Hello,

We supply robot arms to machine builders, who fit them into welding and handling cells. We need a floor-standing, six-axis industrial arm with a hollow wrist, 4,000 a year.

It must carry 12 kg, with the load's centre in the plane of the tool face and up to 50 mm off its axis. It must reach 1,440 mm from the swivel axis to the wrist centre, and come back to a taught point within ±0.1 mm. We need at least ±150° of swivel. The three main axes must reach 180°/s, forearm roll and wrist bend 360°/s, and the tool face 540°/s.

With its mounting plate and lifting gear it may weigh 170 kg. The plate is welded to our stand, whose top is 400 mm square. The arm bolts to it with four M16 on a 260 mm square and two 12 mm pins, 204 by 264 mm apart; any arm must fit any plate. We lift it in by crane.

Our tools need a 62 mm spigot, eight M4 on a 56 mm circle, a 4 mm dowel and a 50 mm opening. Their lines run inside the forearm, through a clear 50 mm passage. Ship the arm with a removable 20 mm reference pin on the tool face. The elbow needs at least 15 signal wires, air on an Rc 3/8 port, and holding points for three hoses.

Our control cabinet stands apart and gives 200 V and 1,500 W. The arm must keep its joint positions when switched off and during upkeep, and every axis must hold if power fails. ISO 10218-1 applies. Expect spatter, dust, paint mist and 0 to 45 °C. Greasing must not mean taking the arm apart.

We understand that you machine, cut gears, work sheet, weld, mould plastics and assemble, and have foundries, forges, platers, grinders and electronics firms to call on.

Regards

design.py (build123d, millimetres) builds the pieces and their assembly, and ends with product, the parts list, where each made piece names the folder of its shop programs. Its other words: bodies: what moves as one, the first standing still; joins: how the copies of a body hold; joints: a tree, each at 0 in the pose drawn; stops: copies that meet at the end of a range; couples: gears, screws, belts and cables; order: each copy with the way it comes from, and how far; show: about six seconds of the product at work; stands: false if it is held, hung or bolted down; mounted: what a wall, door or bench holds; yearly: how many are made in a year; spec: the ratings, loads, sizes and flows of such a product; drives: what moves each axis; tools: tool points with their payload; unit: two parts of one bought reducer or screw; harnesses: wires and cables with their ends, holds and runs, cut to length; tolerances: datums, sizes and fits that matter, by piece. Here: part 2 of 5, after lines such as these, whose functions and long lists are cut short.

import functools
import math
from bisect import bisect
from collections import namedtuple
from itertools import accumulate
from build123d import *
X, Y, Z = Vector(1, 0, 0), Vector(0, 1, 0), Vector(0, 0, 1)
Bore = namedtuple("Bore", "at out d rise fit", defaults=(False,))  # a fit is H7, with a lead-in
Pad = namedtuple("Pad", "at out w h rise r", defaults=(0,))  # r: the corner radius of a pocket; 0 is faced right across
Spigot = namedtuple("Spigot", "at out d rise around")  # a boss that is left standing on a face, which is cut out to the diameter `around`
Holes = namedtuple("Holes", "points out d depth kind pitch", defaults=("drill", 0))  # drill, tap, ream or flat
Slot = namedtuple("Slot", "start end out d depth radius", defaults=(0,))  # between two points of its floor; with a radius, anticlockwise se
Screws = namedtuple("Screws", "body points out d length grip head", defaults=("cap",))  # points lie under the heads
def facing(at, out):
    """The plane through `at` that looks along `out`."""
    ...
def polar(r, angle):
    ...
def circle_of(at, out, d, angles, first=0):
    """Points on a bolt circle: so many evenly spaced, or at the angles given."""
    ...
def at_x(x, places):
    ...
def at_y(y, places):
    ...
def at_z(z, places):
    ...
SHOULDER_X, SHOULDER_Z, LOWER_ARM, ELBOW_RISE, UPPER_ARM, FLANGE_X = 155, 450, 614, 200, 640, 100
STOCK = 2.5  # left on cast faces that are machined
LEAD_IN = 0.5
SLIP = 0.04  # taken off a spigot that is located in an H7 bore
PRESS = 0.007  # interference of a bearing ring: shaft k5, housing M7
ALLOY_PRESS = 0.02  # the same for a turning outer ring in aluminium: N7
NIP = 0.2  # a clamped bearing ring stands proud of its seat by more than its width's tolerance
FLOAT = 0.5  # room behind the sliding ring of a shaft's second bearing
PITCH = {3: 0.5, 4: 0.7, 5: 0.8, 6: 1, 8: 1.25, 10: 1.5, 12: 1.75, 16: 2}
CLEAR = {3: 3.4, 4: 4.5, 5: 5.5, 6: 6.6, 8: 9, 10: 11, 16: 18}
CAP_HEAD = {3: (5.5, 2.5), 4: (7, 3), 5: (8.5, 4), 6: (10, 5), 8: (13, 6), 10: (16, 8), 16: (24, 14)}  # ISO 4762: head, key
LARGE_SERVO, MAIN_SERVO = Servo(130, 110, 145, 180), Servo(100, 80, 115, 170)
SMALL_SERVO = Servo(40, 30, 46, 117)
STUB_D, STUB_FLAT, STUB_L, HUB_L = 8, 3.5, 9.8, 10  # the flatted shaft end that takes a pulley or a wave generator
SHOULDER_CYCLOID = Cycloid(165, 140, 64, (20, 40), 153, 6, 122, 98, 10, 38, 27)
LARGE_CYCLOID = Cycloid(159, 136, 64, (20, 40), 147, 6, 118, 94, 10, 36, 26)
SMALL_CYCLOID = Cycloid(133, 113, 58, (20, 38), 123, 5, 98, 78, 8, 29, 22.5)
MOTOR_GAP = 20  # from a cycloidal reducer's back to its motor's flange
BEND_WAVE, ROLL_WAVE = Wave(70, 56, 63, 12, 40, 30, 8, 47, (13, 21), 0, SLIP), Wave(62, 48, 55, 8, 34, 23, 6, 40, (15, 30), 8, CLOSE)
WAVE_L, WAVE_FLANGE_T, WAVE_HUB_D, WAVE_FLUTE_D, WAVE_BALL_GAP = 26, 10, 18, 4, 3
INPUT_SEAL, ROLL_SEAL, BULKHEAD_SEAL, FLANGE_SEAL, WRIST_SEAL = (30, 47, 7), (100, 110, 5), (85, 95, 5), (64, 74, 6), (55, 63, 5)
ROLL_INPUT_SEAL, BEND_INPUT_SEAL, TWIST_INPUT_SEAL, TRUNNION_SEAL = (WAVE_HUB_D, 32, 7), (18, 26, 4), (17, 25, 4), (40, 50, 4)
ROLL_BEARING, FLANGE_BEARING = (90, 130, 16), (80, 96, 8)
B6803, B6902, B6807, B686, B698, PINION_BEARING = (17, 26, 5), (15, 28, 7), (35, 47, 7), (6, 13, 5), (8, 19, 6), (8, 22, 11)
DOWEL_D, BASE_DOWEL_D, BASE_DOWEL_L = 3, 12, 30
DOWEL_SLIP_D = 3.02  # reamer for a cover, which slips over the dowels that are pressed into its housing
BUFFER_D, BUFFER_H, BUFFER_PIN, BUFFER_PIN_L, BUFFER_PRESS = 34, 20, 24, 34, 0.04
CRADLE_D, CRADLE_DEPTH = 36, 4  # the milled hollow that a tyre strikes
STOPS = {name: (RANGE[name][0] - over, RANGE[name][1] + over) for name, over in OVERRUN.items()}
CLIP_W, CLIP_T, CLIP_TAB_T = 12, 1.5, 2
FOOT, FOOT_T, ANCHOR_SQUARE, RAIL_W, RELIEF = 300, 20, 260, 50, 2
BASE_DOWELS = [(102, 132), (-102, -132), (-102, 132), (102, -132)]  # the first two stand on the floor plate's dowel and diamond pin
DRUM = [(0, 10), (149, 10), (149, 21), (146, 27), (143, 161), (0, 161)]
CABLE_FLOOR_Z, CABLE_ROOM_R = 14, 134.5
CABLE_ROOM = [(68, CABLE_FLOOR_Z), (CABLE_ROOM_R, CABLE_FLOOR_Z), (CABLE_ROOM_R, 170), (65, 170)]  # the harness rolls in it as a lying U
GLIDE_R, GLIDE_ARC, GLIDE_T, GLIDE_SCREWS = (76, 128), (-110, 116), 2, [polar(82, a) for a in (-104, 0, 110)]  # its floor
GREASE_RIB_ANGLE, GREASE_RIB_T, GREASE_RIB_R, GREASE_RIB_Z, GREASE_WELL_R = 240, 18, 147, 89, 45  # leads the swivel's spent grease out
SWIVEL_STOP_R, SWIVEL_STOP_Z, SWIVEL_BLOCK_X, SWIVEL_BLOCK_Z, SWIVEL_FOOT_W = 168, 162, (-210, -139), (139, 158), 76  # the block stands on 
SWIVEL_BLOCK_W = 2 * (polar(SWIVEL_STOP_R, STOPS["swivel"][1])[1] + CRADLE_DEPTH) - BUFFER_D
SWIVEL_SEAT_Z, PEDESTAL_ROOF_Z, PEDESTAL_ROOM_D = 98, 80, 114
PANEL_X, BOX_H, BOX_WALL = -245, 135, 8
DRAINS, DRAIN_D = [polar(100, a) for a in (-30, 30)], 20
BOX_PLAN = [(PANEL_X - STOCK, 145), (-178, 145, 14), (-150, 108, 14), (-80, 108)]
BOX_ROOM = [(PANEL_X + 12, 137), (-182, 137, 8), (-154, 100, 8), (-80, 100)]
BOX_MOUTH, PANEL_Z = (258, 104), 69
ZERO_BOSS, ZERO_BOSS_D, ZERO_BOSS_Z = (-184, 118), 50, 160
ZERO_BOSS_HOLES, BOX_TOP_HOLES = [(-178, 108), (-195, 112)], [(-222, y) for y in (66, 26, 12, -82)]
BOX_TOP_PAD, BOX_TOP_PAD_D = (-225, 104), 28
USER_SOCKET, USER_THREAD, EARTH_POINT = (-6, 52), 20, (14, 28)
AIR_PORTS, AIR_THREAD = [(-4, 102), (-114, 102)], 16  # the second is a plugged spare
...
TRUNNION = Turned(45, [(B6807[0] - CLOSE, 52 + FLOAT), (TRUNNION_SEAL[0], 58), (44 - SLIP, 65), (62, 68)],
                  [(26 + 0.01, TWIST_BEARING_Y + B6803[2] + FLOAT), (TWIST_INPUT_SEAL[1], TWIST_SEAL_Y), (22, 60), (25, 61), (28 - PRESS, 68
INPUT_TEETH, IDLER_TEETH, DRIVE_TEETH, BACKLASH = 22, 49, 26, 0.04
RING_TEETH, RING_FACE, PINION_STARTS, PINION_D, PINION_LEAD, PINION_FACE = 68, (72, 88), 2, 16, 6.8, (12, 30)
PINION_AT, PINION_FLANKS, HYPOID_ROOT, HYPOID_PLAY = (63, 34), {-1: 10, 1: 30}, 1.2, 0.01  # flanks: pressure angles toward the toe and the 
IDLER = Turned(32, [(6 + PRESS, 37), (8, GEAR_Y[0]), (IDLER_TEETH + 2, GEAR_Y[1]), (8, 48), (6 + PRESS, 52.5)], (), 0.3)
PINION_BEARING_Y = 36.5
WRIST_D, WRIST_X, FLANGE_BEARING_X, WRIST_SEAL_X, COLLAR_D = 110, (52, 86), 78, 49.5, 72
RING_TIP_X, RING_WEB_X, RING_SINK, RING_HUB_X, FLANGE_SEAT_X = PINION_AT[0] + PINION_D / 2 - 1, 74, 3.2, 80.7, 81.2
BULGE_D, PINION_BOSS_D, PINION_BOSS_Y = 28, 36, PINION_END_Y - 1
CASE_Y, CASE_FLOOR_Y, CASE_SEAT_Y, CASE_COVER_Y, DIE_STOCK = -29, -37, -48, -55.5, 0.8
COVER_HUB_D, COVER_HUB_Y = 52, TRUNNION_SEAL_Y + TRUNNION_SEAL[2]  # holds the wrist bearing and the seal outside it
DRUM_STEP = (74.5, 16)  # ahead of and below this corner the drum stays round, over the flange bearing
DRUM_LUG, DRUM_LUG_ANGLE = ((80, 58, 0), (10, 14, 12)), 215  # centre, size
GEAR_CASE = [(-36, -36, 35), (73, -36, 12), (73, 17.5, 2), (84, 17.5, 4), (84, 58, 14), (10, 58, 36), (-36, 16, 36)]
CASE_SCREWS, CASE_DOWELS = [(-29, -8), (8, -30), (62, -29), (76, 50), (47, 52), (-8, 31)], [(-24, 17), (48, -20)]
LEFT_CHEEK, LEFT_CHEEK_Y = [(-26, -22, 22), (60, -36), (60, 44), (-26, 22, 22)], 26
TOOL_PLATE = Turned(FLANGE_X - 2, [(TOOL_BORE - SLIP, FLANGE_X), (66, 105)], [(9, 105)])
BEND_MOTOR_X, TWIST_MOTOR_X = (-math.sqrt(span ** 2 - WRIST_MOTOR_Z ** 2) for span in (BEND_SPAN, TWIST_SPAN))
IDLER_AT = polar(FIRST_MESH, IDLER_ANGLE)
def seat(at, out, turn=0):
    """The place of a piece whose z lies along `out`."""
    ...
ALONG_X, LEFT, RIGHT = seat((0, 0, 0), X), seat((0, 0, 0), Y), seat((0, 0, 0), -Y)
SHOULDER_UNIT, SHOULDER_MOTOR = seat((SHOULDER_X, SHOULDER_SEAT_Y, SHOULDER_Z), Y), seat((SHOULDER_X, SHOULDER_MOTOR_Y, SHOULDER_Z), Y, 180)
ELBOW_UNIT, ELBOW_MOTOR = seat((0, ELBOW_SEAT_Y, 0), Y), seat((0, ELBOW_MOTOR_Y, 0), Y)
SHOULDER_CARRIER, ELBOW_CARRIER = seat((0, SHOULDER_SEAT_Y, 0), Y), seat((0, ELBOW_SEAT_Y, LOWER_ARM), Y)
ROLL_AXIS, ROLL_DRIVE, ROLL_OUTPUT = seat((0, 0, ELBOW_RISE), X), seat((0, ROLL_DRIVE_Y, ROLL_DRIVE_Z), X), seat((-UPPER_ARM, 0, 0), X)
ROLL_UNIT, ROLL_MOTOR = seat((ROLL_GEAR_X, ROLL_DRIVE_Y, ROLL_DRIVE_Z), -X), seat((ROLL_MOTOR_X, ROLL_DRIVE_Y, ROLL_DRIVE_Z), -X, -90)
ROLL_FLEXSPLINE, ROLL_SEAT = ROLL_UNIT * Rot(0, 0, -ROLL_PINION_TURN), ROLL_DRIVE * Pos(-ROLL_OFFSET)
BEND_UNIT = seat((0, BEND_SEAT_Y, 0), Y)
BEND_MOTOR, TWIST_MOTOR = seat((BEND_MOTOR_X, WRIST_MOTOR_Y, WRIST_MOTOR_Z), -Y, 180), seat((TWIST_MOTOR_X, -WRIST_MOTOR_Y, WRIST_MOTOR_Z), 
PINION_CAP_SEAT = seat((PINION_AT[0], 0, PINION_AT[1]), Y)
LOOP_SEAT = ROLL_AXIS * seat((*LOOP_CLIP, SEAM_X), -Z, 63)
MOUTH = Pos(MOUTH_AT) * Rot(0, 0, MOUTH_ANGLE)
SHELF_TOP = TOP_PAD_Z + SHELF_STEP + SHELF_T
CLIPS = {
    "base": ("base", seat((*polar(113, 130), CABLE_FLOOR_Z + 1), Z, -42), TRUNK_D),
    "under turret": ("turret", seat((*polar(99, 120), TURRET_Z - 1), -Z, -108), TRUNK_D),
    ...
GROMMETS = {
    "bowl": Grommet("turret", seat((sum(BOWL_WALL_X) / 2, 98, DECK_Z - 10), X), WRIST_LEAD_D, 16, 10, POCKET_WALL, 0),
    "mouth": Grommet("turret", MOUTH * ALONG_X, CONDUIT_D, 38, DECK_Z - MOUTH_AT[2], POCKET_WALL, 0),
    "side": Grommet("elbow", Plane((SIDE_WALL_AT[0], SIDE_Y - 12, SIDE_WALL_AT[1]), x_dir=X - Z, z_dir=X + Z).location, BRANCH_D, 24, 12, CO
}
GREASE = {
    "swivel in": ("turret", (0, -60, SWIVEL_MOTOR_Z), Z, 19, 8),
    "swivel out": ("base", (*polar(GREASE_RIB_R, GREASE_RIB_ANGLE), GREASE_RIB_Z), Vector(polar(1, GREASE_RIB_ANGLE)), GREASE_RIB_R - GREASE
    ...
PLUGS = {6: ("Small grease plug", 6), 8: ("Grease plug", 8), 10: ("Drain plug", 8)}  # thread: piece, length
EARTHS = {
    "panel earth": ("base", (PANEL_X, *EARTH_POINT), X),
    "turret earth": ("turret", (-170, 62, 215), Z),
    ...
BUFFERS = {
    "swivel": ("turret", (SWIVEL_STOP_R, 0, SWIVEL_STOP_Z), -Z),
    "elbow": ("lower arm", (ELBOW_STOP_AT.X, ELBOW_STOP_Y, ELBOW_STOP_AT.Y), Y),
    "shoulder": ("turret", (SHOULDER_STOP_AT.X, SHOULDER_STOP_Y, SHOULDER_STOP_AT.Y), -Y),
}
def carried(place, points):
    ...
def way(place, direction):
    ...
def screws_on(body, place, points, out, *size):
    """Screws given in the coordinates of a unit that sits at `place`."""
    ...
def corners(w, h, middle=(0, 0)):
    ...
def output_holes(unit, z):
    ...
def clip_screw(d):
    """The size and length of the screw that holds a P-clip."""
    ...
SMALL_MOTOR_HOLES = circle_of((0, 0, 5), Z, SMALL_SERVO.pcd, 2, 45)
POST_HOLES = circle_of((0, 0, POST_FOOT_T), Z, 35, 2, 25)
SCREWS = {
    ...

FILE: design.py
    "roll output": screws_on("upper arm", ROLL_OUTPUT, circle_of((0, 0, ROLL_GEAR_X), Z, 70, range(-140, 180, 40)), -Z, 5, 55, 47),
    "roll mount": screws_on("elbow", ROLL_SEAT, circle_of((0, 0, CLAMP_RING_X), Z, 76, 4, 45), -Z, 4, 20, SEAM_X - CLAMP_RING_X),
    "roll motor": screws_on("elbow", ROLL_MOTOR, SMALL_MOTOR_HOLES, Z, 4, 12, 5),
    "roll reducer": screws_on("elbow", ROLL_UNIT, circle_of((0, 0, WAVE_L - WAVE_FLANGE_T), Z, ROLL_WAVE.pcd, ROLL_WAVE.screws, 22.5), -Z, 3, 16, WAVE_FLANGE_T),
    "roll pinion": screws_on("roll pinion", ROLL_FLEXSPLINE, output_holes(ROLL_WAVE, -5.5), -Z, 4, 12, 5.5),
    "rear cover": Screws("elbow", circle_of((SEAM_X - 12, 0, ELBOW_RISE), X, SEAM_PCD, [-80, -30, 20, 70, 120]), -X, 4, 20, 12),
    "bore ring": Screws("elbow", circle_of((RING_X - 8, 0, ELBOW_RISE), X, 68, 4), -X, 3, 12, 8),
    "guard": Screws("elbow", at_x(LOBE_X - SHEET_T, [(-90, 184), (-68, 184)]), -X, 4, 8, SHEET_T),
    "side cover": Screws("elbow", at_y(SIDE_Y - 6, SIDE_SCREWS), -Y, 4, 12, 6),
    "shelf": Screws("elbow", at_z(TOP_PAD_Z + SHELF_T, corners(22, 56, TOP_PAD_AT)), Z, 10, 20, SHELF_T),
    "posts": Screws("elbow", [Vector(POST_X, y, SHELF_TOP) + p for y in POSTS for p in POST_HOLES], Z, 4, 10, POST_FOOT_T),
    "bend motor": screws_on("upper arm", BEND_MOTOR, SMALL_MOTOR_HOLES, Z, 4, 10, 5),
    "twist motor": screws_on("upper arm", TWIST_MOTOR, SMALL_MOTOR_HOLES, Z, 4, 10, 5),
    "bend mount": screws_on("upper arm", BEND_MOTOR, [(MOUNT_SLOT_X + BELT_TIGHTEN, y, -MOUNT_T) for y in MOUNT_SLOT_Y], -Z, 4, 12, MOUNT_T),
    "twist mount": screws_on("upper arm", TWIST_MOTOR, [(MOUNT_SLOT_X + BELT_SLACKEN, y, -MOUNT_T) for y in MOUNT_SLOT_Y], -Z, 4, 12, MOUNT_T),
    "hatches": Screws("upper arm", at_z(HUMP_Z + SHEET_T, [(x + side * 25, y) for x, y in HATCHES for side in (-1, 1)]), Z, 4, 8, SHEET_T),
    "left cover": Screws("upper arm", at_y(PRONG_Y + 4, PRONG_SCREWS), Y, 4, 10, 4),
    "right cover": Screws("upper arm", at_y(-PRONG_Y - 4, RIGHT_PRONG_SCREWS), -Y, 4, 10, 4),
    "bend reducer": screws_on("upper arm", BEND_UNIT, circle_of((0, 0, WAVE_L + 3), Z, BEND_WAVE.pcd, BEND_WAVE.screws, 15), Z, 3, 20, 13),
    "bend output": screws_on("wrist", BEND_UNIT, output_holes(BEND_WAVE, 7), Z, 4, 16, 7),
    "trunnion": Screws("upper arm", circle_of((0, -PRONG_Y, 0), -Y, 53, 4, 45), -Y, 3, 10, 3),
    "gear cover": Screws("wrist", at_y(CASE_SEAT_Y - 3.8, CASE_SCREWS), -Y, 3, 10, 3.8),
    "pinion cap": screws_on("wrist", PINION_CAP_SEAT, circle_of((0, 0, 50), Z, 29, 3), Z, 3, 10, 50 - PINION_BOSS_Y),
    "flange cap": Screws("wrist", circle_of((WRIST_X[1] + 3.8, 0, 0), X, 103, 8), X, 3, 10, 3.8 + NIP),
    "ring gear": Screws("flange", circle_of((RING_WEB_X + RING_SINK, 0, 0), X, 64, 8), -X, 3, 8, FLANGE_SEAT_X - RING_WEB_X - RING_SINK),
    "tool plate": Screws("flange", circle_of((105, 0, 0), X, 56, 8, 22.5), X, 4, 10, 5),
    "tool pin": Screws("flange", [Vector(TOOL_PLATE.start, 0, 0)], -X, 8, 25, 7),
    **{f"{name} clip": screws_on(link, place, [(0, 0, CLIP_TAB_T)], Z, *clip_screw(d), CLIP_TAB_T) for name, (link, place, d) in CLIPS.items()},
}


def tapped(name, place=Location(), depth=None):
    """The threads that a set of screws goes into, for a piece that sits at `place` on its link."""
    s, back = SCREWS[name], place.inverse()
    return Holes(carried(back, [p - s.out * s.grip for p in s.points]), way(back, s.out), s.d, depth or s.length - s.grip + 1.6 * PITCH[s.d], "tap", PITCH[s.d])


def passing(name, place=Location(), from_behind=False):
    """Their clearance holes."""
    s, back = SCREWS[name], place.inverse()
    points, out = ([p - s.out * s.grip for p in s.points], -s.out) if from_behind else (s.points, s.out)
    return Holes(carried(back, points), way(back, out), CLEAR[s.d], s.grip + 0.5)


def sunk(name, depth, place=Location()):
    """Counterbores for their heads."""
    s, back = SCREWS[name], place.inverse()
    return Holes(carried(back, [p + s.out * depth for p in s.points]), way(back, s.out), CAP_HEAD[s.d][0] + 1, depth, "flat")


def grease_way(name, spot_face=0):
    _, at, out, depth, d = GREASE[name]
    seat_cut = [Holes([Vector(at) + out * 2], out, spot_face, 2, "flat")] if spot_face else []
    return [*seat_cut, Holes([Vector(at)], out, d - 1, depth), Holes([Vector(at)], out, d, PLUGS[d][1] + 2 if depth > 12 else depth + 1, "tap", 1)]


def earth_seat(name, spot_face=16):
    _, at, out = EARTHS[name]
    seat_cut = [Holes([Vector(at) + out * (STOCK + 1)], out, spot_face, STOCK + 1, "flat")] if spot_face else []
    return [*seat_cut, Holes([Vector(at)], out, 4, 6, "tap", PITCH[4])]


def notch(name):
    """The cuts across a wall that take its grommet."""
    g = GROMMETS[name]
    steps = math.ceil(g.w / 12) - 1
    return [Slot(*carried(g.place, [(x, -g.w / 2, side * g.wall) for side in (-1, 1)]), Z, 12, g.w / 2 + g.top) for x in [(g.w - 12) * (k / steps - 0.5) for k in range(steps + 1)]]


def buffer_seat(name):
    _, at, out = BUFFERS[name]
    return [Bore(at, out, BUFFER_D + 8, STOCK + 1), Holes([Vector(at)], out, BUFFER_PIN, BUFFER_PIN_L + 1, "ream")]


def at_stop(points, angle, side):
    """Places given by radius and by the distance beyond a buffer's middle, where it lies at `angle` on its way toward `side`."""
    return [(*tuple(Vector(p[0], side * p[1]).rotate(Axis.Z, angle))[:2], *p[2:]) for p in points]


def cradles(radius, meetings):
    """The middles of the two hollows that a buffer strikes."""
    return [at_stop([(radius, (BUFFER_D - CRADLE_D) / 2)], *meeting)[0] for meeting in meetings]


def drive_seats(place, unit, motor, mouth):
    """What a cycloidal reducer's case, its input seal and its motor sit in. mouth: where the housing ends, from the output face."""
    out, flange = way(place, Z), unit.length + MOTOR_GAP
    spot = lambda z: place.position + out * z
    shroud = [Bore(spot(unit.flange[1]), -out, unit.od + 1.5, unit.flange[1] - mouth + 3)]
    return [*shroud, Bore(spot(unit.length + 2), -out, unit.spigot, unit.length + 2 - unit.flange[1], True),
            Bore(spot(flange), out, motor.pcd + 23, 24), Bore(spot(flange - 5), out, motor.spigot, 5, True),
            Bore(spot(flange - 12.5), out, INPUT_SEAL[1], 7.5, True), Bore(spot(unit.length + 1), out, 36, 7)]


def skirt_cuts(place, unit, height):
    """Where a hub turns round a reducer's case: its floor, its skirt and its rim are cut with the pilot."""
    out = way(place, Z)
    steps = [(PILOT_H, unit.spigot + 4, STOCK + 1), (SKIRT_FLOOR, unit.od + 2 * SKIRT_GAP, height + 1 - SKIRT_FLOOR), (height, unit.od + 20, STOCK + 1)]
    return [Bore(place.position + out * z, out, d, rise) for z, d, rise in steps]


# ---- What is machined on each casting. Where a cut face runs out into the cast skin, the edge is broken by hand before painting; that is not drawn
BASE_CUTS = [
    *[Pad((0, side * (FOOT - RAIL_W) / 2, 0), -Z, FOOT + 4, RAIL_W + 4, STOCK + 1) for side in (1, -1)], Bore((0, 0, PEDESTAL_ROOF_Z), -Z, 112, STOCK + 4),
    Bore((0, 0, SWIVEL_SEAT_Z + 3), Z, 140, STOCK + 1), Bore((0, 0, SWIVEL_SEAT_Z), Z, LARGE_CYCLOID.out_d, 3, True),
    passing("swivel carrier", from_behind=True), Holes(at_z(FOOT_T + 1, corners(ANCHOR_SQUARE, ANCHOR_SQUARE)), Z, 34, 3, "flat"),
    passing("anchor", from_behind=True), Holes(at_z(0, BASE_DOWELS), -Z, BASE_DOWEL_D, FOOT_T + 2, "ream"),
    Holes(at_z(RELIEF, [*GLIDE_SCREWS, tuple(CLIPS["base"][1].position)[:2]]), -Z, 5, CABLE_FLOOR_Z + 1.5, "tap", PITCH[5]),
    Holes(at_z(SWIVEL_SEAT_Z, [polar(GREASE_WELL_R, GREASE_RIB_ANGLE)]), Z, 11, SWIVEL_SEAT_Z - GREASE_RIB_Z + 4.7, "flat"),
    *[Bore(p, Z, CRADLE_D, BUFFER_H) for p in at_z(SWIVEL_BLOCK_Z[0] + 1, cradles(SWIVEL_STOP_R, zip(STOPS["swivel"], (-1, 1))))],
]
BOX_CUTS = [Pad((PANEL_X, 0, BOX_H / 2), -X, 294, BOX_H + 8, STOCK + 1), tapped("panel"),
            Holes(at_z(ZERO_BOSS_Z, ZERO_BOSS_HOLES), Z, 6, 4), Holes(at_z(BOX_H, BOX_TOP_HOLES), Z, 6, 3), *grease_way("swivel out")]
TURRET_CUTS = [
    Bore((0, 0, MOTOR_BASE_Z), -Z, MOTOR_BASE_D + 1, 11), Bore((0, 0, SWIVEL_MOTOR_Z), -Z, MOTOR_BASE_NECK, SWIVEL_MOTOR_Z - MOTOR_BASE_Z, True),
    tapped("swivel case", depth=13), tapped("under turret clip"), *buffer_seat("swivel"), *buffer_seat("shoulder"),
    Pad((-124, -20, DECK_Z), Z, 248, 360, STOCK + 1), tapped("deck cover"), tapped("hood"), tapped("transport bracket"), tapped("pocket clip"), *earth_seat("turret earth"),
    *notch("bowl"), *notch("mouth"),
    *drive_seats(SHOULDER_UNIT, SHOULDER_CYCLOID, LARGE_SERVO, CHEEK_Y - SHOULDER_SEAT_Y), tapped("shoulder case"), tapped("shoulder motor"),
    *grease_way("shoulder in", 12), tapped("pocket lid", depth=11.5),
]
TURRET_JIG_CUTS = [Holes(at_z(ZERO_LUG[0][2] + ZERO_LUG[1][2] / 2, ZERO_LUG_HOLES), Z, 6, 18), Holes([Vector(BOWL_DRAIN)], Y, BOWL_DRAIN_D, 16)]
ARM_CUTS = [
    Bore((0, SHOULDER_SEAT_Y, 0), Y, SHOULDER_CYCLOID.out_d, PILOT_H, True), Bore((0, ELBOW_SEAT_Y, LOWER_ARM), Y, SMALL_CYCLOID.out_d, PILOT_H, True),
    *skirt_cuts(SHOULDER_CARRIER, SHOULDER_CYCLOID, SHOULDER_SKIRT_H), *skirt_cuts(ELBOW_CARRIER, SMALL_CYCLOID, ELBOW_SKIRT_H),
    passing("shoulder carrier", from_behind=True), passing("elbow carrier", from_behind=True), *buffer_seat("elbow"),
    *[Bore(p, Y, CRADLE_D, BUFFER_H) for p in at_y(SHOULDER_STOP_Y - BUFFER_H - 1, cradles(SHOULDER_STOP_R, SHOULDER_MEETINGS))],
    Bore((0, ARM_FACE_Y[0], 0), -Y, 118, 36), Bore((0, ARM_FACE_Y[1], LOWER_ARM), -Y, 94, 26), *grease_way("shoulder out"), *grease_way("elbow out"),
    Pad((ARM_MID_X, ARM_COVER_Y, 320), -Y, 110, 330, 6), tapped("arm cover"),
    tapped("arm low clip"), tapped("arm high clip"), Holes(at_y(ARM_TOP_BOSS_Y, [ARM_TOP_BOSS]), -Y, 6, 12, "tap", 1), Bore(*EARTHS["arm earth"][1:], 16, STOCK + 1), *earth_seat("arm earth", 0),
]
ARM_SIDE_CUTS = [
    *[Holes(at_x(x, places), X * side, 6, 5, "tap", 1) for x, side, places in ARM_BOSSES], Holes([Vector(ARM_SIDE_HOLE) + Y * 2], Y, 6, 14),
]
ELBOW_CUTS = [
    *drive_seats(ELBOW_UNIT, SMALL_CYCLOID, MAIN_SERVO, ELBOW_HUB_Y - ELBOW_SEAT_Y), tapped("elbow case"), tapped("elbow motor"),
    Holes(at_y(ELBOW_SEAT_Y + SMALL_CYCLOID.length + 2, [KEEL_WELL]), -Y, 10, 5.5, "flat"),
    *[Bore(p, -Y, CRADLE_D, BUFFER_H) for p in at_y(KEEL_Y[0] - 1, cradles(ELBOW_STOP_R, ELBOW_MEETINGS))],
    Pad((188, SIDE_Y, 180), -Y, 126, 160, STOCK + 1), tapped("side cover"), tapped("elbow clip"), *earth_seat("elbow earth", 0),
    Bore((BARREL_END_X - NIP, 0, ELBOW_RISE), X, BARREL_D + 4, STOCK + 1),
    Bore((ROLL_BEARING_X, 0, ELBOW_RISE), X, ROLL_BEARING[1] + SLIP, ROLL_BEARING[2] - NIP, True), tapped("roll cap"),
    Bore((BULKHEAD_X[1] - BULKHEAD_SEAL[2], 0, ELBOW_RISE), X, BULKHEAD_SEAL[1], BULKHEAD_SEAL[2], True), *grease_way("roll out", 12),
    Pad((SEAM_X, -22, 192), -X, 204, 182, STOCK + 1), Bore(ROLL_SEAT.position + X * ROLL_SEAT_X, -X, ROLL_SEAT_D, ROLL_SEAT_X - SEAM_X, True),
    tapped("rear cover"), Holes(SEAM_DOWELS, -X, DOWEL_D, SEAM_DOWEL_DEPTH + 0.5, "ream"), tapped("roll mount"), Holes([LOOP_SEAT.position], -X, 5, 10, "tap", PITCH[5]),
    Pad((STRIP_X, STRIP_Y, 0), -X, STRIP[0] + 4, STRIP[1] + 4, STOCK + 1), Holes(at_x(STRIP_X, [(STRIP_Y, z) for z in STRIP_HOLES]), -X, 6, 10, "tap", 1),
    Pad((*TOP_PAD_AT, TOP_PAD_Z), Z, TOP_PAD[0] + 4, TOP_PAD[1] + 4, STOCK + 1), tapped("shelf", depth=18), *grease_way("roll in", 12),
]
KEEL_CUTS = grease_way("elbow in")
REAR_COVER_CUTS = [
    Pad((SEAM_X, -22, 189), X, 200, 178, STOCK + 1), passing("rear cover", from_behind=True), Holes(SEAM_DOWELS, X, DOWEL_SLIP_D, SEAM_DOWEL_DEPTH + 1, "ream"),
    Bore(ROLL_SEAT.position + X * (CLAMP_RING_X - 1), X, CLAMP_RING[0] + 2, SEAM_X - CLAMP_RING_X + 1),
    Bore((RING_X, 0, ELBOW_RISE), -X, 95, STOCK + 1), Bore((82, 0, ELBOW_RISE), -X, 60, 11, True), tapped("bore ring"), sunk("rear cover", 29),
    tapped("guard"),
    Holes(at_z(OUTLET_Z, [USER_OUTLET]), Z, USER_THREAD, 24, "tap", 1.5), Holes(at_z(OUTLET_Z, [AIR_OUTLET]), Z, AIR_THREAD, 18, "tap", 1.5),
]
LEAD_SLOT_ENDS = [(LEAD_SLOT_Y, side * (LEAD_SLOT[1] - LEAD_SLOT[0]) / 2) for side in (-1, 1)]
BELT_TRAVEL, BELT_BIAS = BELT_SLACKEN + BELT_TIGHTEN, (BELT_SLACKEN - BELT_TIGHTEN) / 2
UPPER_ARM_CUTS = [
    *[Pad((-160, side * PRONG_Y, 26), Y * side, 410, 144, STOCK + 1) for side in (1, -1)], tapped("left cover"), tapped("right cover"),
    Bore((0, 52, 0), Y, BEND_WAVE.od, 16, True), Bore((0, BEND_BOSS_Y - 1, 0), Y, BEND_WAVE.spigot + 0.5, 14), tapped("bend reducer"),
    Bore((0, -65, 0), -Y, 63, 3), Bore((0, -57, 0), -Y, 44, 8, True), tapped("trunnion", depth=9),
    *[cut for x, side in ((BEND_MOTOR_X, 1), (TWIST_MOTOR_X, -1)) for cut in (
        Pad((x + BELT_BIAS - side * MOUNT_SHIFT, side * WRIST_MOTOR_Y, WRIST_MOTOR_Z), Y * side, MOUNT[0] + BELT_TRAVEL + 0.5, MOUNT[1] + 1, 9, 5),
        Pad((x + BELT_BIAS, side * 50, WRIST_MOTOR_Z), Y * side, SMALL_SERVO.flange + BELT_TRAVEL + 1.5, 42, 11, 5))], tapped("bend mount"), tapped("twist mount"),
    Bore((ROOT_X, 0, 0), -X, 140, STOCK + 1), Bore((ROOT_X + 2, 0, 0), -X, 100, 2, True), tapped("roll output"), Slot(*at_x(ROOT_X + 18, LEAD_SLOT_ENDS), -X, LEAD_SLOT[0], 16),
    Holes(at_x(HUMP_PAD[0][0] - HUMP_PAD[1][0] / 2, [(HUMP_PAD[0][1], z) for z in HUMP_PAD_HOLES]), -X, 5, 5, "tap", PITCH[5]),
    Pad((HATCHES[0][0], 0, HUMP_Z), Z, 72, 120, STOCK + 1), tapped("hatches", depth=9), *earth_seat("fork earth"),
]

WRIST_CUTS = [
    Pad((DRUM_STEP[0] - 58, CASE_SEAT_Y, 9), -Y, 116, 130, 8), Pad((70, CASE_SEAT_Y, DRUM_STEP[1] + 23), -Y, 48, 46, 8),
    *[Bore((x, CASE_FLOOR_Y, z), -Y, teeth + 5, CASE_FLOOR_Y - CASE_SEAT_Y) for (x, z), teeth in (((0, 0), INPUT_TEETH + 15), (IDLER_AT, IDLER_TEETH), (PINION_AT, DRIVE_TEETH))],
    Bore((0, FLOAT - TRUNNION.start, 0), -Y, COVER_HUB_D + 0.5, FLOAT - TRUNNION.start - CASE_SEAT_Y),
    Bore(at_y(-IDLER.start, [IDLER_AT])[0], -Y, B686[1] - PRESS, B686[2], True), Holes(at_y(-IDLER.start, [IDLER_AT]), -Y, 10.5, 1, "flat"),
    tapped("gear cover"), Holes(at_y(CASE_SEAT_Y, CASE_DOWELS), -Y, DOWEL_D, 5, "ream"), Holes(at_y(CASE_FLOOR_Y, [PINION_AT]), -Y, 14, 52),
    Bore((0, BEND_SEAT_Y, 0), Y, BEND_WAVE.out_d, 1.5, True), tapped("bend output", depth=11.5), Holes([Vector(0, BEND_SEAT_Y, 0)], Y, 8, 5, "flat"),
    Bore(at_y(PINION_BOSS_Y, [PINION_AT])[0], Y, PINION_BOSS_D + 2, 9), Bore(at_y(PINION_BEARING_Y, [PINION_AT])[0], Y, PINION_BEARING[1], PINION_BOSS_Y - PINION_BEARING_Y, True),
    Holes(at_y(PINION_BEARING_Y, [PINION_AT]), Y, PINION_D + 3, PINION_BEARING_Y - PINION_FACE[0] + 0.5, "flat"), tapped("pinion cap"),
    Pad((WRIST_X[1] - NIP, 0, 0), X, 118, 118, STOCK + 1), Bore((57, 0, 0), X, 80, 13), Bore((RING_TIP_X - 0.5, 0, 0), X, RING_FACE[1] + 1.5, 9),
    Bore((FLANGE_BEARING_X, 0, 0), X, FLANGE_BEARING[1], FLANGE_BEARING[2] - NIP, True), Bore((WRIST_SEAL_X, 0, 0), X, WRIST_SEAL[1], 57 - WRIST_SEAL_X, True), tapped("flange cap"),
]
WRIST_GREASE_CUTS = [*grease_way("bend in", 8), *grease_way("twist in", 8)]
GEAR_COVER_CUTS = [
    sunk("gear cover", 4), passing("gear cover")._replace(depth=5), *grease_way("twist out"), Bore((0, -TRUNNION_SEAL_Y, 0), -Y, *TRUNNION_SEAL[1:], True),
    Spigot((0, CASE_SEAT_Y, 0), Y, COVER_HUB_D, 4, 196), Bore((0, -TRUNNION_SEAL_Y - 1, 0), Y, B6807[1] - ALLOY_PRESS, TRUNNION_SEAL_Y + 1 - TRUNNION.start, True),
    Holes(at_y(CASE_SEAT_Y, CASE_DOWELS), Y, DOWEL_SLIP_D, 8, "ream"),
    *[Bore(p, Y, B686[1] + 0.01, B686[2] + FLOAT, True) for p in at_y(CASE_SEAT_Y - B686[2] - FLOAT, [IDLER_AT, PINION_AT])],
]


# ======== Forms that the pieces share
UPRIGHT = Plane((0, 0, 0), x_dir=Z, z_dir=Y)  # rows that rise along z


def section(x, y0, y1, z0, z1, n, mid):
    """The outline across X at x, widest at mid. n: 2 an ellipse, 6 nearly square, above and below. Both halves lean in by the draft."""
    y, half, edges = (y0 + y1) / 2, (y1 - y0) / 2, []
    for high, power in zip((z1 - mid, z0 - mid), n):
        lean = math.tan(math.radians(1)) * abs(high)
        turns = [k * math.pi / 400 for k in range(401)]
        rise = [abs(math.sin(t)) ** (2 / power) if 0 < k < 400 else 0 for k, t in enumerate(turns)]
        fine = [(x, y + (half - lean * r) * math.copysign(abs(math.cos(t)) ** (2 / power), math.cos(t)), mid + high * r) for t, r in zip(turns, rise)]
        run = [0, *accumulate(math.dist(a, b) for a, b in zip(fine, fine[1:]))]
        spots = [(bisect(run, s := run[-1] * k / 12) - 1, s) for k in range(1, 12)]
        points = [fine[0], *(Vector(fine[i]) + (Vector(fine[i + 1]) - fine[i]) * ((s - run[i]) / (run[i + 1] - run[i])) for i, s in spots), fine[-1]]
        ways = [Vector(0, -lean, up * high).normalized() * (run[-1] / 12) for up in (1, -1)]
        edges.append(Edge.make_spline([Vector(p) for p in points], ways, parameters=list(range(13)), scale=False))
    return Wire(edges)


def lofted(rows, at=Plane.XY):
    """A smooth solid through rows (x, y0, y1, z0, z1, n, mid), evened out on curves that never overshoot them."""
    flat = [(*r[:5], *(r[5] if isinstance(r[5], tuple) else (r[5], r[5])), r[6] if len(r) > 6 else (r[3] + r[4]) / 2) for r in rows]
    steps = [b[0] - a[0] for a, b in zip(flat, flat[1:])]
    rates = [[(v - u) / h for u, v in zip(a, b)] for a, b, h in zip(flat, flat[1:], steps)]
    slopes = [rates[0], *([2 * p * q / (p + q) if p * q > 0 else 0 for p, q in zip(a, b)] for a, b in zip(rates, rates[1:])), rates[-1]]
    wires, count = [], max(round(sum(steps) / 24), 8)
    for i in range(count):
        s, k = i * sum(steps) / (count - 1), 0
        while k < len(steps) - 1 and s > steps[k]:
            s, k = s - steps[k], k + 1
        t, h = s / steps[k], steps[k]
        r = [(1 + 2 * t) * (1 - t) ** 2 * a + t * (1 - t) ** 2 * h * p + t * t * (3 - 2 * t) * b + t * t * (t - 1) * h * q
             for a, b, p, q in zip(flat[k], flat[k + 1], slopes[k], slopes[k + 1])]
        wires.append(at * section(*r[:5], r[5:7], r[7]))
    return Solid.make_loft(wires)


def outline(points, inset=0):
    """A face from corners (u, v) or (u, v, radius), drawn in by `inset` all round."""
    spots = [Vector(p[0], p[1]) for p in points]
    sense = math.copysign(1, sum(a.cross(b).Z for a, b in zip(spots, spots[1:] + spots[:1])))
    turns = []
    for before, here, after, p in zip(spots[-1:] + spots[:-1], spots, spots[1:] + spots[:1], points):
        a, b = (before - here).normalized(), (after - here).normalized()
        half, middle, convex = math.acos(a.dot(b)) / 2, (a + b).normalized(), math.copysign(1, b.cross(a).Z) * sense
        here += middle * (convex * inset / math.sin(half))
        r = max(p[2] - convex * inset, 1) if len(p) > 2 else 0
        turns.append((here + a * (r / math.tan(half)), here + middle * (r / math.sin(half) - r), here + b * (r / math.tan(half))))
    edges = []
    for turn, following in zip(turns, turns[1:] + turns[:1]):
        if turn[0] != turn[2]:
            edges.append(Edge.make_three_point_arc(*turn))
        edges.append(Edge.make_line(turn[2], following[0]))
    return Face(Wire(edges))


def across(axis, level):
    """The plane square to an axis whose u and v are the other two axes in their order."""
    return {"x": Plane.YZ.offset(level), "y": Plane.XZ.offset(-level), "z": Plane.XY.offset(level)}[axis]


def slab(points, axis, start, end, edges=(0, 0), inset=0, draft=0):
    """An outline extruded along an axis, with the edges of its two ends rounded; with draft it narrows toward the end."""
    direction = {"x": X, "y": Y, "z": Z}[axis]
    foot = across(axis, start) * outline(points, inset)
    if draft:
        top = across(axis, end) * outline(points, inset + abs(end - start) * math.tan(math.radians(draft)))
        solid = Solid.make_loft([foot.outer_wire(), top.outer_wire()], ruled=True)
    else:
        solid = Solid.extrude(foot, direction * (end - start))
    for level, radius in zip((start, end), edges):
        if radius:
            solid = solid.fillet(radius, [e for e in solid.edges() if abs((e @ 0.5).dot(direction) - level) < 1e-4])
    return solid


def oblong(w, h, r, middle=(0, 0)):
    return [(middle[0] + a * w / 2, middle[1] + b * h / 2, r) for a, b in ((-1, -1), (1, -1), (1, 1), (-1, 1))]


def both_sides(half):
    return [*half, *[(p[0], -p[1], *p[2:]) for p in reversed(half)]]


def lump(centre, size, r):
    """A block with all its edges rounded."""
    block = Solid.make_box(*size, Plane(Vector(centre) - Vector(size) / 2))
    return block.fillet(r, block.edges()) if r else block


def rod(d, start, end, place=Location()):
    return place * Solid.make_cylinder(d / 2, end - start, Plane.XY.offset(start))


def spun(points, place=Location()):
    """An outline of (radius, z) revolved about z."""
    return place * Solid.revolve(Plane.XZ * outline(points), 360, Axis.Z)


def boss(d, start, end, place=Location(), edge=2):
    """A cast boss with draft and a rounded top edge."""
    return spun([(0, start), (d / 2 + (end - start) * 0.02, start), (d / 2, end, edge), (0, end)], place)


def profile(piece):
    """The outer and the inner line of a turned piece as (radius, z), from its start to its end, with their chamfers."""
    lines = []
    for steps, outward in ((piece.outside, 1), (piece.inside, -1)):
        line, z = [], piece.start
        for k, (d, to) in enumerate(steps):
            rises = [outward * (d - steps[j][0]) / 2 if 0 <= j < len(steps) else 9 for j in (k - 1, k + 1)]
            if k == len(steps) - 1 and to < piece.outside[-1][1]:
                rises[1] = 0  # the floor of a blind bore
            a, b = (max(min(piece.edge, 0.8 * rise), 0) for rise in rises)
            line += [(d / 2 - outward * a, z)] * (a > 0) + [(d / 2, z + a), (d / 2, to - b)] + [(d / 2 - outward * b, to)] * (b > 0)
            z = to
        lines.append(line)
    return lines


def half_section(piece):
    """The sketch that a turned piece is revolved from."""
    outer, inner = profile(piece)
    end = outer[-1][1]
    axis = [] if inner and inner[-1][1] == end else [(0, end), (0, inner[-1][1] if inner else piece.start)]
    return Plane.XZ * outline(outer + axis + inner[::-1])


def drilled_depth(holes):
    """How deep the drill's full diameter goes under a thread or a reamed hole."""
    return holes.depth + {"tap": 1.6 * holes.pitch, "ream": 1}.get(holes.kind, 0)


def machine(*cuts):
    """Takes machined features out of the part that is being built."""
    tools = []
    for cut in cuts:
        if isinstance(cut, Bore):
            r = cut.d / 2
            mouth = [(r, cut.rise - LEAD_IN), (r + LEAD_IN + 0.1, cut.rise + 0.1), (0, cut.rise + 0.1)] if cut.fit else [(r, cut.rise), (0, cut.rise)]
            tools += [spun([(0, 0), (r, 0), *mouth], seat(cut.at, cut.out))]
        elif isinstance(cut, Spigot):
            tools += [spun([(cut.d / 2, 0), (cut.around / 2, 0), (cut.around / 2, cut.rise), (cut.d / 2, cut.rise)], seat(cut.at, cut.out))]
        elif isinstance(cut, Pad):
            tools += [seat(cut.at, cut.out) * slab([p[:3 if cut.r else 2] for p in oblong(cut.w, cut.h, cut.r)], "z", 0, cut.rise)]
        elif isinstance(cut, Slot):
            plane = facing(cut.start, cut.out)
            end = plane.to_local_coords(cut.end)
            with BuildSketch(plane, mode=Mode.PRIVATE) as slot:
                if cut.radius:
                    with BuildLine(mode=Mode.PRIVATE) as path:
                        RadiusArc((0, 0), (end.X, end.Y), -cut.radius)
                    SlotArc(path.edge(), cut.d)
                else:
                    SlotCenterPoint((end.X / 2, end.Y / 2), (0, 0), cut.d)
            tools += [Solid.extrude(slot.sketch.face(), cut.out * (cut.depth + 0.3))]
        else:
            r, pilot, deep = cut.d / 2, (cut.d - cut.pitch) / 2 - 0.1 * (cut.kind == "ream"), drilled_depth(cut)
            step = [(pilot, -cut.depth), (pilot, -deep)] if pilot < r else []
            point = 0 if cut.kind == "flat" else pilot * math.tan(math.radians(20))
            hole = spun([(0, 0.3), (r, 0.3), (r, -cut.depth), *step, (0, -deep - point)])
            tools += [seat(p, cut.out) * hole for p in cut.points]
    add(tools, mode=Mode.SUBTRACT, clean=False)


def tooth_gaps(teeth, start, end):
    """What the hob takes out of a blank: involute teeth of module 1 and 20 degrees, one of them on +x."""
    r, pressure = teeth / 2, math.radians(20)
    base, involute = r * math.cos(pressure), lambda a: math.tan(a) - a
    half = lambda at: math.degrees((math.pi / 2 - BACKLASH) / teeth + involute(pressure) - involute(math.acos(min(base / at, 1))))
    edges, radii = [], (r - 1.25, r, r + 1.1)
    for k in range(teeth):
        rising, falling = ([polar(at, 360 * k / teeth + side * half(at)) for at in radii[::-side]] for side in (-1, 1))
        edges += [Edge.make_three_point_arc(*rising), Edge.make_line(rising[-1], falling[0]), Edge.make_three_point_arc(*falling),
                  Edge.make_line(falling[-1], polar(radii[0], 360 * (k + 1) / teeth - half(radii[0])))]
    ring = Pos(0, 0, start) * Face(Wire.make_circle(r + 3), [Wire(edges)])
    return Solid.extrude(ring, (0, 0, end - start))


def stub_flat(start, end):
    """What is milled off a shaft end to drive its pulley or wave generator."""
    return lump((STUB_FLAT + 1, 0, (start + end) / 2), (2, STUB_D, end - start), 0)


def stub_bore(start, end):
    return rod(STUB_D, start, end) - Pos(0.02, 0, 0) * stub_flat(start + 2, end - 2)


def hexagon(flats, start, end):
    return slab([polar(flats / math.sqrt(3), 60 * k) for k in range(6)], "z", start, end)


def clip_boss(name, length, d=16):
    """The cast boss under a P-clip."""
    return boss(d, -length, 0, CLIPS[name][1], 1)


def grommet_wall(g, length):
    """The wall that a grommet straddles, in the grommet's coordinates."""
    depth = g.top + g.w / 2 + 8
    edge, root = g.wall / 2, g.wall / 2 + depth * math.tan(math.radians(g.draft))
    return slab(both_sides([(g.top, edge), (g.top - depth, root)]), "x", -length / 2, length / 2)


def grommet_block(g, grown, half):
    """The room that a grommet fills in its notch, grown at its sides and foot."""
    foot = g.w / 2 + grown
    mouth = foot + (g.top + foot) * math.tan(math.radians(g.draft))
    return slab([(-foot, -foot), (foot, -foot), (mouth, g.top), (-mouth, g.top)], "z", -half, half)


def earth_boss(name, length):
    """The cast boss under an earth screw."""
    return boss(13, -length, STOCK, seat(*EARTHS[name][1:]), 1)


def buffer_boss(name, length):
    """The cast boss that a stop pin is pressed into."""
    r = BUFFER_D / 2 + 3
    return spun([(0, -length), (r, -length, 3), (r, STOCK), (0, STOCK)], seat(*BUFFERS[name][1:]))


def sector(radii, arc):
    """A piece of a flat ring between two angles."""
    (inner, outer), (first, last) = radii, arc
    rims = [Edge.make_three_point_arc(*(polar(r, a) for a in (first, (first + last) / 2, last))) for r in radii]
    return Face(Wire([*rims, *(Edge.make_line(polar(inner, a), polar(outer, a)) for a in arc)]))


# ======== Castings
@functools.cache
def base_casting():
    with BuildPart() as base:
        add(slab(oblong(FOOT, FOOT, 14), "z", -STOCK, FOOT_T, (0, 3)))
        add(lump((0, 0, RELIEF - 5), (FOOT + 20, FOOT - 2 * RAIL_W, 10), 2), mode=Mode.SUBTRACT)  # it stands on two rails
        add(spun(DRUM))
        add(slab(both_sides(BOX_PLAN), "z", RELIEF, BOX_H, (0, 2)))  # connector box
        add(boss(ZERO_BOSS_D, BOX_H - 4, ZERO_BOSS_Z, Pos(ZERO_BOSS), 3))
        add(spun([(*p, 6) for p in CABLE_ROOM]), mode=Mode.SUBTRACT)
        add(rod(160, SWIVEL_SEAT_Z + 3 + STOCK, 170), mode=Mode.SUBTRACT)  # what is left in the middle is the reducer's pedestal
        add(boss(PEDESTAL_ROOM_D, -5, PEDESTAL_ROOF_Z - STOCK, edge=3), mode=Mode.SUBTRACT)
        add(slab(both_sides(BOX_ROOM), "z", CABLE_FLOOR_Z, BOX_H - BOX_WALL), mode=Mode.SUBTRACT)
        add(boss(ZERO_BOSS_D - 20, BOX_H - 12, ZERO_BOSS_Z - BOX_WALL, Pos(ZERO_BOSS) * Pos(-3, -2), 4), mode=Mode.SUBTRACT)
        add(slab(oblong(*BOX_MOUTH, 8, (0, PANEL_Z)), "x", PANEL_X - 5, PANEL_X + 15), mode=Mode.SUBTRACT)
        add([rod(DRAIN_D, 0, 16, Pos(p)) for p in DRAINS], mode=Mode.SUBTRACT)
        add(clip_boss("base", 3))
        add(Rot(0, 0, GREASE_RIB_ANGLE) * slab(oblong(GREASE_RIB_T, 20, 8, (0, GREASE_RIB_Z)), "x", 62, GREASE_RIB_R, (0, 1)))
        for width, top in zip((SWIVEL_FOOT_W, SWIVEL_BLOCK_W), SWIVEL_BLOCK_Z):  # the swivel's buffer meets this block from either side
            add(slab(both_sides([(x, width / 2, 4) for x in SWIVEL_BLOCK_X]), "z", BOX_H - BOX_WALL - 6, top, (3, 3)))
        add(boss(BOX_TOP_PAD_D, BOX_H - 2, BOX_H + 1.5, Pos(BOX_TOP_PAD), 1))
    return base.part


def make_base():
    with BuildPart() as base:
        add(base_casting())
        machine(*BASE_CUTS, *BOX_CUTS)
    return base.part


@functools.cache
def turret_casting():
    room = [(max(z, TURRET_FLOOR_Z) + 2 * (z > 400), x0 + TURRET_WALL, x1 - TURRET_WALL, y0 + TURRET_WALL, y1 - TURRET_WALL, *rest) for z, x0, x1, y0, y1, *rest in BOWL]
    rib = Pos(RIB_FROM) * Rot(0, 0, math.degrees(math.atan2(RIB_TO[1] - RIB_FROM[1], RIB_TO[0] - RIB_FROM[0])))
    top, unit = DECK_Z + STOCK, SHOULDER_CYCLOID
    mouth, back = CHEEK_Y - SHOULDER_SEAT_Y, unit.length + MOTOR_GAP + STOCK
    belly, inner_belly = (spun([(0, POCKET_Z - 8), (r - 8, POCKET_Z - 8), (r + 100, POCKET_Z + 100), (0, POCKET_Z + 100)]) for r in (POCKET_FOOT_R, POCKET_FOOT_R - 11))
    pocket = slab(POCKET_PLAN, "z", POCKET_Z, top, (3, 0)) & belly  # for the cables
    with BuildPart() as turret:
        add(lofted(BOWL, UPRIGHT))
        add(slab(ABOVE_RIM, "y", -200, 200), mode=Mode.SUBTRACT)  # the rim sweeps up to the cheek
        add(lump((60, CHEEK_Y - 98, RIGHT_RIM_Z + 150), (480, 200, 300), 24), mode=Mode.SUBTRACT)  # room for the lower arm and its sleeve
        add(pocket)
        add([lump(*STEP_LUG, 5), lump(*ZERO_LUG, 5), Rot(0, 0, STOP_DOG_ANGLE) * lump(*STOP_DOG, 7), boss(BOWL_BOSS_D, -12, 0, seat(BOWL_BOSS, Y), 3)])
        add(lofted(room, UPRIGHT) - lump((-140, 100, 220), (36, 96, 100), 0), mode=Mode.SUBTRACT)
        add(slab(POCKET_ROOM, "z", TURRET_FLOOR_Z, top + 1) & inner_belly, mode=Mode.SUBTRACT)
        add([slab(oblong(*size, 8, at), "z", TURRET_FLOOR_Z - 2, top) for at, size in BRACKET_PADS])
        add([rod(17, TURRET_FLOOR_Z - 2, top, Pos(p)) & Pos(0, 0, 2) * belly for p in DECK_SCREWS[:5]])
        add([slab(BOWL_WALL, "z", TURRET_FLOOR_Z - 2, top), slab(SEAM_BAR, "z", SEAM_BAR_Z, top)])
        add(MOUTH * slab([(MOUTH_WALL_L[0], -60), (MOUTH_WALL_L[1], -60), *((y, top - MOUTH_AT[2]) for y in MOUTH_WALL_L[::-1])], "x", -POCKET_WALL / 2, POCKET_WALL / 2) & pocket)
        add([clip_boss("pocket", MOUTH_AT[2] - 182, 18), clip_boss("under turret", 6, 26), earth_boss("turret earth", 42)])
        add([lump(*ZERO_LUG_SLOT, 2), slab(oblong(*POCKET_WINDOW, 8, POCKET_LID_AT), "y", POCKET_SIDE_Y - 12, POCKET_SIDE_Y + 1)], mode=Mode.SUBTRACT)
        add(slab(both_sides(SWIVEL_STOP_LUG), "z", *SWIVEL_STOP_LUG_Z, (2, 2)))
        add(buffer_boss("swivel", 6))
        add(lofted(CHEEK, UPRIGHT))
        add([slab(oblong(*SHOULDER_BLOCK), "y", *SHOULDER_BLOCK_Y, (0, 3)), buffer_boss("shoulder", 30)])
        add(rib * slab(RIB, "y", -RIB_T / 2, RIB_T / 2))
        add(boss(196, TURRET_Z + 2, SWIVEL_MOTOR_Z - 1, edge=4))  # takes the swivel reducer's screws
        add([rod(MOTOR_BASE_NECK - 2 * STOCK, 160, SWIVEL_MOTOR_Z), rod(MOTOR_BASE_D - 2 * STOCK, 160, MOTOR_BASE_Z - STOCK)], mode=Mode.SUBTRACT)
        add(spun([(0, mouth), (HUB_D / 2, mouth, 2), (HUB_D / 2, back, 2), (0, back)], SHOULDER_UNIT))  # houses the shoulder reducer
        add([rod(unit.spigot - 2 * STOCK, mouth - 5, unit.length + 2 - STOCK, SHOULDER_UNIT), rod(31, mouth, back + 1, SHOULDER_UNIT)], mode=Mode.SUBTRACT)
        with BuildSketch(Plane.XY.offset(TURRET_Z - 1)):  # the harness rises through the floor
            SlotArc(Edge.make_circle(FLOOR_SLOT_R, start_angle=FLOOR_SLOT_FROM, end_angle=FLOOR_SLOT_FROM + FLOOR_SLOT_ARC), FLOOR_SLOT_W)
        extrude(amount=SWIVEL_MOTOR_Z - TURRET_Z + 1, mode=Mode.SUBTRACT)
    return turret.part


def make_turret():
    with BuildPart() as turret:
        add(turret_casting())
        machine(*TURRET_CUTS, *TURRET_JIG_CUTS)
    return turret.part


@functools.cache
def lower_arm_casting():
    with BuildPart() as arm:
        add(lofted(TROUGH, UPRIGHT))
        add(lofted(CHANNEL, UPRIGHT), mode=Mode.SUBTRACT)  # the harness lies in it
        add(lofted(ARM, UPRIGHT))
        add([slab(STOP_BLOCK, "x", *STOP_BLOCK_X), slab(ZERO_RIB, "x", *ZERO_RIB_X), Rot(0, -HUB_PAD_ANGLE, 0) * lump(*HUB_PAD, 2)])
        add([slab(at_stop(SHOULDER_LUG, *meeting), "y", *SHOULDER_LUG_Y, (1.5, 1.5)) for meeting in SHOULDER_MEETINGS])  # they meet the shoulder's buffer
        add([boss(20, -16, 0, seat(p, X * side), 3) for x, side, places in ARM_BOSSES for p in at_x(x, places)])
        add([rod(13, -48, STOCK, seat(p, -Y)) for p in at_y(ARM_COVER_Y, ARM_COVER_SCREWS)])
        add(lofted(ARM_ROOM, UPRIGHT), mode=Mode.SUBTRACT)
        add([rod(ARM_OPENING_D, 100, 140, seat((ARM_MID_X, 0, z), -Y)) for z in ARM_OPENINGS], mode=Mode.SUBTRACT)
        add([rod(CORE_HOLE_D, 0, 45, seat(p, -Y)) for p in CORE_HOLES], mode=Mode.SUBTRACT)
        add([clip_boss("arm low", 14), clip_boss("arm high", 13), earth_boss("arm earth", 11), buffer_boss("elbow", BUFFER_PIN_L)])
        add(spun([(0, -35), (13, -35), (8, 0, 2), (0, 0)], seat(at_y(ARM_TOP_BOSS_Y, [ARM_TOP_BOSS])[0], -Y)))
        for place, unit, hub in ((SHOULDER_CARRIER, SHOULDER_CYCLOID, SHOULDER_HUB), (ELBOW_CARRIER, SMALL_CYCLOID, ELBOW_HUB)):  # hubs, with skirts over the reducers
            add(spun(hub, place))
            pilot, skirt = unit.out_d / 2 - STOCK, unit.od / 2 + SKIRT_GAP - STOCK
            add(spun([(0, PILOT_H), (pilot - STOCK, PILOT_H), (pilot, PILOT_H + STOCK), (skirt, PILOT_H + STOCK, 3), (skirt, 40), (0, 40)], place), mode=Mode.SUBTRACT)
    return arm.part


def make_lower_arm():
    with BuildPart() as arm:
        add(lower_arm_casting())
        machine(*ARM_CUTS, *ARM_SIDE_CUTS)
    return arm.part

@functools.cache
def elbow_casting():
    unit = SMALL_CYCLOID
    with BuildPart() as housing:
        add(rod(BARREL_D, SEAM_X - STOCK, BARREL_END_X + STOCK, ROLL_AXIS))
        add(slab(KEEL, "y", *KEEL_Y, (8, 8)))
        add(lofted(NECK, UPRIGHT))
        add(slab(SIDE_BLOCK, "y", SIDE_Y - STOCK, -24, (14, 0), draft=-3).split(across("x", SEAM_X - STOCK)))  # houses the roll drive
        add(boss(ELBOW_HUB_D, 30, -ELBOW_HUB_Y, RIGHT))
        add(slab(oblong(*STRIP, 6, (STRIP_Y, 0)), "x", STRIP_X - STOCK, -60))
        add(slab(oblong(*TOP_PAD, 10, TOP_PAD_AT), "z", 240, TOP_PAD_Z + STOCK))
        add([clip_boss("elbow", 60, 18), slab(DUCT_WEB, "y", KEEL_Y[0] + 10, SIDE_Y + 10, (0, 2))])
        add(spun(BARREL_ROOM, ROLL_AXIS), mode=Mode.SUBTRACT)
        add(lofted(NECK_ROOM, UPRIGHT), mode=Mode.SUBTRACT)
        add(slab(KEEL_ROOM, "y", KEEL_Y[0] + KEEL_WALL, KEEL_Y[1] - KEEL_WALL, (4, 4)), mode=Mode.SUBTRACT)
        add([slab(SIDE_WINDOW, "y", -30, SIDE_Y - 5), slab(LEAD_WAY, "x", SEAM_X - 5, 170)], mode=Mode.SUBTRACT)
        add([rod(CLAMP_RING[0] + 1, SEAM_X - STOCK, ROLL_SEAT_X, ROLL_SEAT), rod(ROLL_SLEEVE_D, ROLL_SEAT_X, BULKHEAD_X[0] + 1, ROLL_SEAT)])  # the roll drive's seat and sleeve
        add(LOOP_SEAT * slab(oblong(30, 16, 7, (-7, 0)), "z", -13, STOCK))  # lug for the wrist leads' clip
        add(spun(ROLL_DRIVE_ROOM, ROLL_SEAT), mode=Mode.SUBTRACT)
        for meeting in ELBOW_MEETINGS:  # the lugs that meet the elbow's buffer stand clear of the lower arm's skirt
            add(slab(at_stop(ELBOW_LUG, *meeting), "y", *ELBOW_LUG_Y, (0, 1.5)) - rod(ELBOW_HUB_D + 8, -ELBOW_HUB_Y - 3, 90, RIGHT))
        add([rod(unit.spigot - 2 * STOCK, 20, unit.length + 2 - STOCK, ELBOW_UNIT), rod(31, 20, 90, ELBOW_UNIT)], mode=Mode.SUBTRACT)
        add(spun([(0, STOCK), (71, STOCK, 2), (78, 24), (0, 24)], ELBOW_MOTOR), mode=Mode.SUBTRACT)  # the keel wraps the motor's flange
        add(lump((-40, ELBOW_MOTOR_Y + 19.5, 40), (160, 40, 140), 0) - rod(132, -1, STOCK, ELBOW_MOTOR), mode=Mode.SUBTRACT)
    return housing.part


def make_elbow_housing():
    with BuildPart() as housing:
        add(elbow_casting())
        machine(*ELBOW_CUTS, *KEEL_CUTS)
    return housing.part


@functools.cache
def rear_cover_casting():
    with BuildPart() as cover:
        add(spun(REAR_CONE, ROLL_AXIS))
        add(lofted(LOBE))  # over the roll motor
        add(spun(MOTOR_BLISTER, ROLL_DRIVE))
        add([boss(d + 10, 196, OUTLET_Z, Pos(at)) for at, d in ((USER_OUTLET, USER_THREAD), (AIR_OUTLET, AIR_THREAD))])
        add(spun(REAR_CONE_ROOM, ROLL_AXIS), mode=Mode.SUBTRACT)
        add(lofted(LOBE_ROOM), mode=Mode.SUBTRACT)
        add(spun(MOTOR_BLISTER_ROOM, ROLL_DRIVE), mode=Mode.SUBTRACT)
    return cover.part


def make_rear_cover():
    with BuildPart() as cover:
        add(rear_cover_casting())
        machine(*REAR_COVER_CUTS)
    return cover.part


@functools.cache
def upper_arm_casting():
    wide = PRONG_Y + STOCK
    gap = slab(FORK_GAP, "z", -90, 110)
    with BuildPart() as fork:
        add(slab(PRONG, "y", -wide, wide))
        add(gap, mode=Mode.SUBTRACT)
        fillet([e for e in fork.edges(Select.NEW) if abs((e % 0.5).Z) < 0.999 or e.center().X > 40], 6)
        add(lofted(ROOT) - slab(FORK_GAP, "z", -90, 110, inset=-1))
        add(spun([(0, BEND_BOSS_Y), (PRONG_R - 3, BEND_BOSS_Y, 4), (PRONG_R - 0.8, 62), (0, 62)], LEFT))  # houses the bend reducer
        add(slab(oblong(66, 114, 6, (HATCHES[0][0], 0)), "z", HUMP_Z - 4, HUMP_Z + STOCK))
        add([lump(*HUMP_PAD, 2), boss(PRONG_LUG_D, -18, 0, seat(PRONG_LUG, -Z))])
        add(slab(MOTOR_ROOM, "y", -MOTOR_ROOM_Y, MOTOR_ROOM_Y, (3, 3)), mode=Mode.SUBTRACT)
        add(lofted(ROOT_ROOM) - rod(TOOL_BORE + 9, ROOT_X, -200, ALONG_X), mode=Mode.SUBTRACT)
        add(seat(*EARTHS["fork earth"][1:]) * lump((0, 7, STOCK - 6.5), (13, 26, 13), 2))  # shelf for the earth screw, under the left hatch
        add([rod(TOOL_BORE + 1, ROOT_X - 5, -190, ALONG_X), slab(BORE_MOUTH, "z", -50, 0)], mode=Mode.SUBTRACT)
        add([slab(oblong(*HATCH, 6, at), "z", 80, HUMP_Z + 5) for at in HATCHES], mode=Mode.SUBTRACT)
        add([rod(51, 30, 75, LEFT), rod(39, 50, 75, RIGHT)], mode=Mode.SUBTRACT)
        for x, side in ((BEND_MOTOR_X, 1), (TWIST_MOTOR_X, -1)):
            add(slab(oblong(44, 37, 5, (x + BELT_BIAS, WRIST_MOTOR_Z)), "y", side * 45, side * 75), mode=Mode.SUBTRACT)
            add(slab(oblong(*MOTOR_TAIL_ROOM, 14, (x + BELT_BIAS, WRIST_MOTOR_Z)), "y", -side * 45, -side * MOTOR_TAIL_Y, (0, 2)), mode=Mode.SUBTRACT)
        add([slab(points, "y", side * 75, side * floor, (0, 3)) for points, side, floor in PRONG_POCKETS], mode=Mode.SUBTRACT)
    return fork.part


def make_upper_arm():
    with BuildPart() as fork:
        add(upper_arm_casting())
        machine(*UPPER_ARM_CUTS)
    return fork.part


@functools.cache
def wrist_casting():
    with BuildPart() as wrist:
        add(spun([(0, WRIST_X[0]), (WRIST_D / 2 - 1, WRIST_X[0], 8), (WRIST_D / 2, WRIST_X[1] + STOCK), (0, WRIST_X[1] + STOCK)], ALONG_X))
        add(slab([(0, -60), (DRUM_STEP[0] - STOCK, -60), (DRUM_STEP[0] - STOCK, 60), (0, 60)], "y", CASE_SEAT_Y - STOCK, -60), mode=Mode.SUBTRACT)
        add(Rot(DRUM_LUG_ANGLE, 0, 0) * lump(*DRUM_LUG, 1.5))  # carries the twist's zero mark
        add(slab(GEAR_CASE, "y", CASE_SEAT_Y - STOCK, CASE_Y, (0, 3)))
        add(slab(LEFT_CHEEK, "y", LEFT_CHEEK_Y, BEND_SEAT_Y + 1.5, (3, 1)))
        add(boss(COLLAR_D, -WRIST_X[0] - 1, 1.5 - WRIST_SEAL_X, seat((0, 0, 0), -X)))
        add(spun([(0, -36), (BULGE_D / 2, -36), (BULGE_D / 2, 24), (PINION_BOSS_D / 2, 30), (PINION_BOSS_D / 2, PINION_BOSS_Y + STOCK), (0, PINION_BOSS_Y + STOCK)], PINION_CAP_SEAT))
        add(boss(19, CASE_Y - 1, CASE_Y + 3, seat(at_y(0, [IDLER_AT])[0], Y)))
        add(spun([(0, 44), (25.5, 44), (29, 47.5), (29, 59.5), (37.5, 59.5), (37.5, 72), (42, 72), (42.5, 90), (0, 90)], ALONG_X), mode=Mode.SUBTRACT)
        add([rod(d, STOCK - CASE_FLOOR_Y, 60, seat(at_y(0, [at])[0], -Y)) for at, d in (((0, 0), 37), (IDLER_AT, IDLER_TEETH))], mode=Mode.SUBTRACT)
    return wrist.part


def make_wrist_body():
    with BuildPart() as wrist:
        add(wrist_casting())
        machine(*WRIST_CUTS, *WRIST_GREASE_CUTS)
    return wrist.part


@functools.cache
def gear_cover_casting():
    r, parting, shoulder = COVER_HUB_D / 2 + DIE_STOCK, -CASE_SEAT_Y - DIE_STOCK, TRUNNION_SEAL_Y + DIE_STOCK
    with BuildPart() as cover:
        add(slab(GEAR_CASE, "y", -parting, CASE_COVER_Y, (0, 1), inset=0.5, draft=2))
        add(spun([(0, TRUNNION.start), (r - 0.1, TRUNNION.start), (r, parting), (r - 0.4, COVER_HUB_Y), (0, COVER_HUB_Y)], RIGHT))
        add(spun([(0, 44), (22.85, 44), (22.7, parting), (22.95, shoulder), (24.2, shoulder), (24.4, 57), (0, 57)], RIGHT), mode=Mode.SUBTRACT)
    return cover.part


def make_gear_cover():
    with BuildPart() as cover:
        add(gear_cover_casting())
        machine(*GEAR_COVER_CUTS)
    return cover.part


def cover_form(points, height, side):
    return slab(points, "y", 0, side * height, (0, COVER_CROWN), draft=3)


def dished_cover(points, height, screws, grip, side):
    """A die-cast cover on y = 0 that rises toward `side`, with a scallop for each screw."""
    places = [seat((x, 0, z), Y * side) for x, z in screws]
    room = slab(points, "y", -side, side * (height - COVER_WALL), (0, COVER_CROWN - COVER_WALL), inset=COVER_WALL, draft=3)
    with BuildPart() as cover:
        add(cover_form(points, height, side))
        add(room - [spun([(0, -2), (5.6, -2), (6.6 + height * 0.03, height), (0, height)], p) for p in places], mode=Mode.SUBTRACT)
        add([spun([(0, -1), (2.25, -1), (2.45, grip), (3.9, grip), (3.9 + height * 0.03, height + 1), (0, height + 1)], p) for p in places], mode=Mode.SUBTRACT)
        rim = outline(points).outer_wire()
        for (x, z), place in zip(screws, places):  # each scallop is open toward the edge
            edge = rim.closest_points(Vector(x, z))[0]
            angle = -side * math.degrees(math.atan2(edge.Y - z, edge.X - x))
            add(place * Rot(0, 0, angle) * slab([(0, -3.6), (9, -4.5), (9, 4.5), (0, 3.6)], "z", grip, height + 1, draft=-2), mode=Mode.SUBTRACT)
    return cover.part
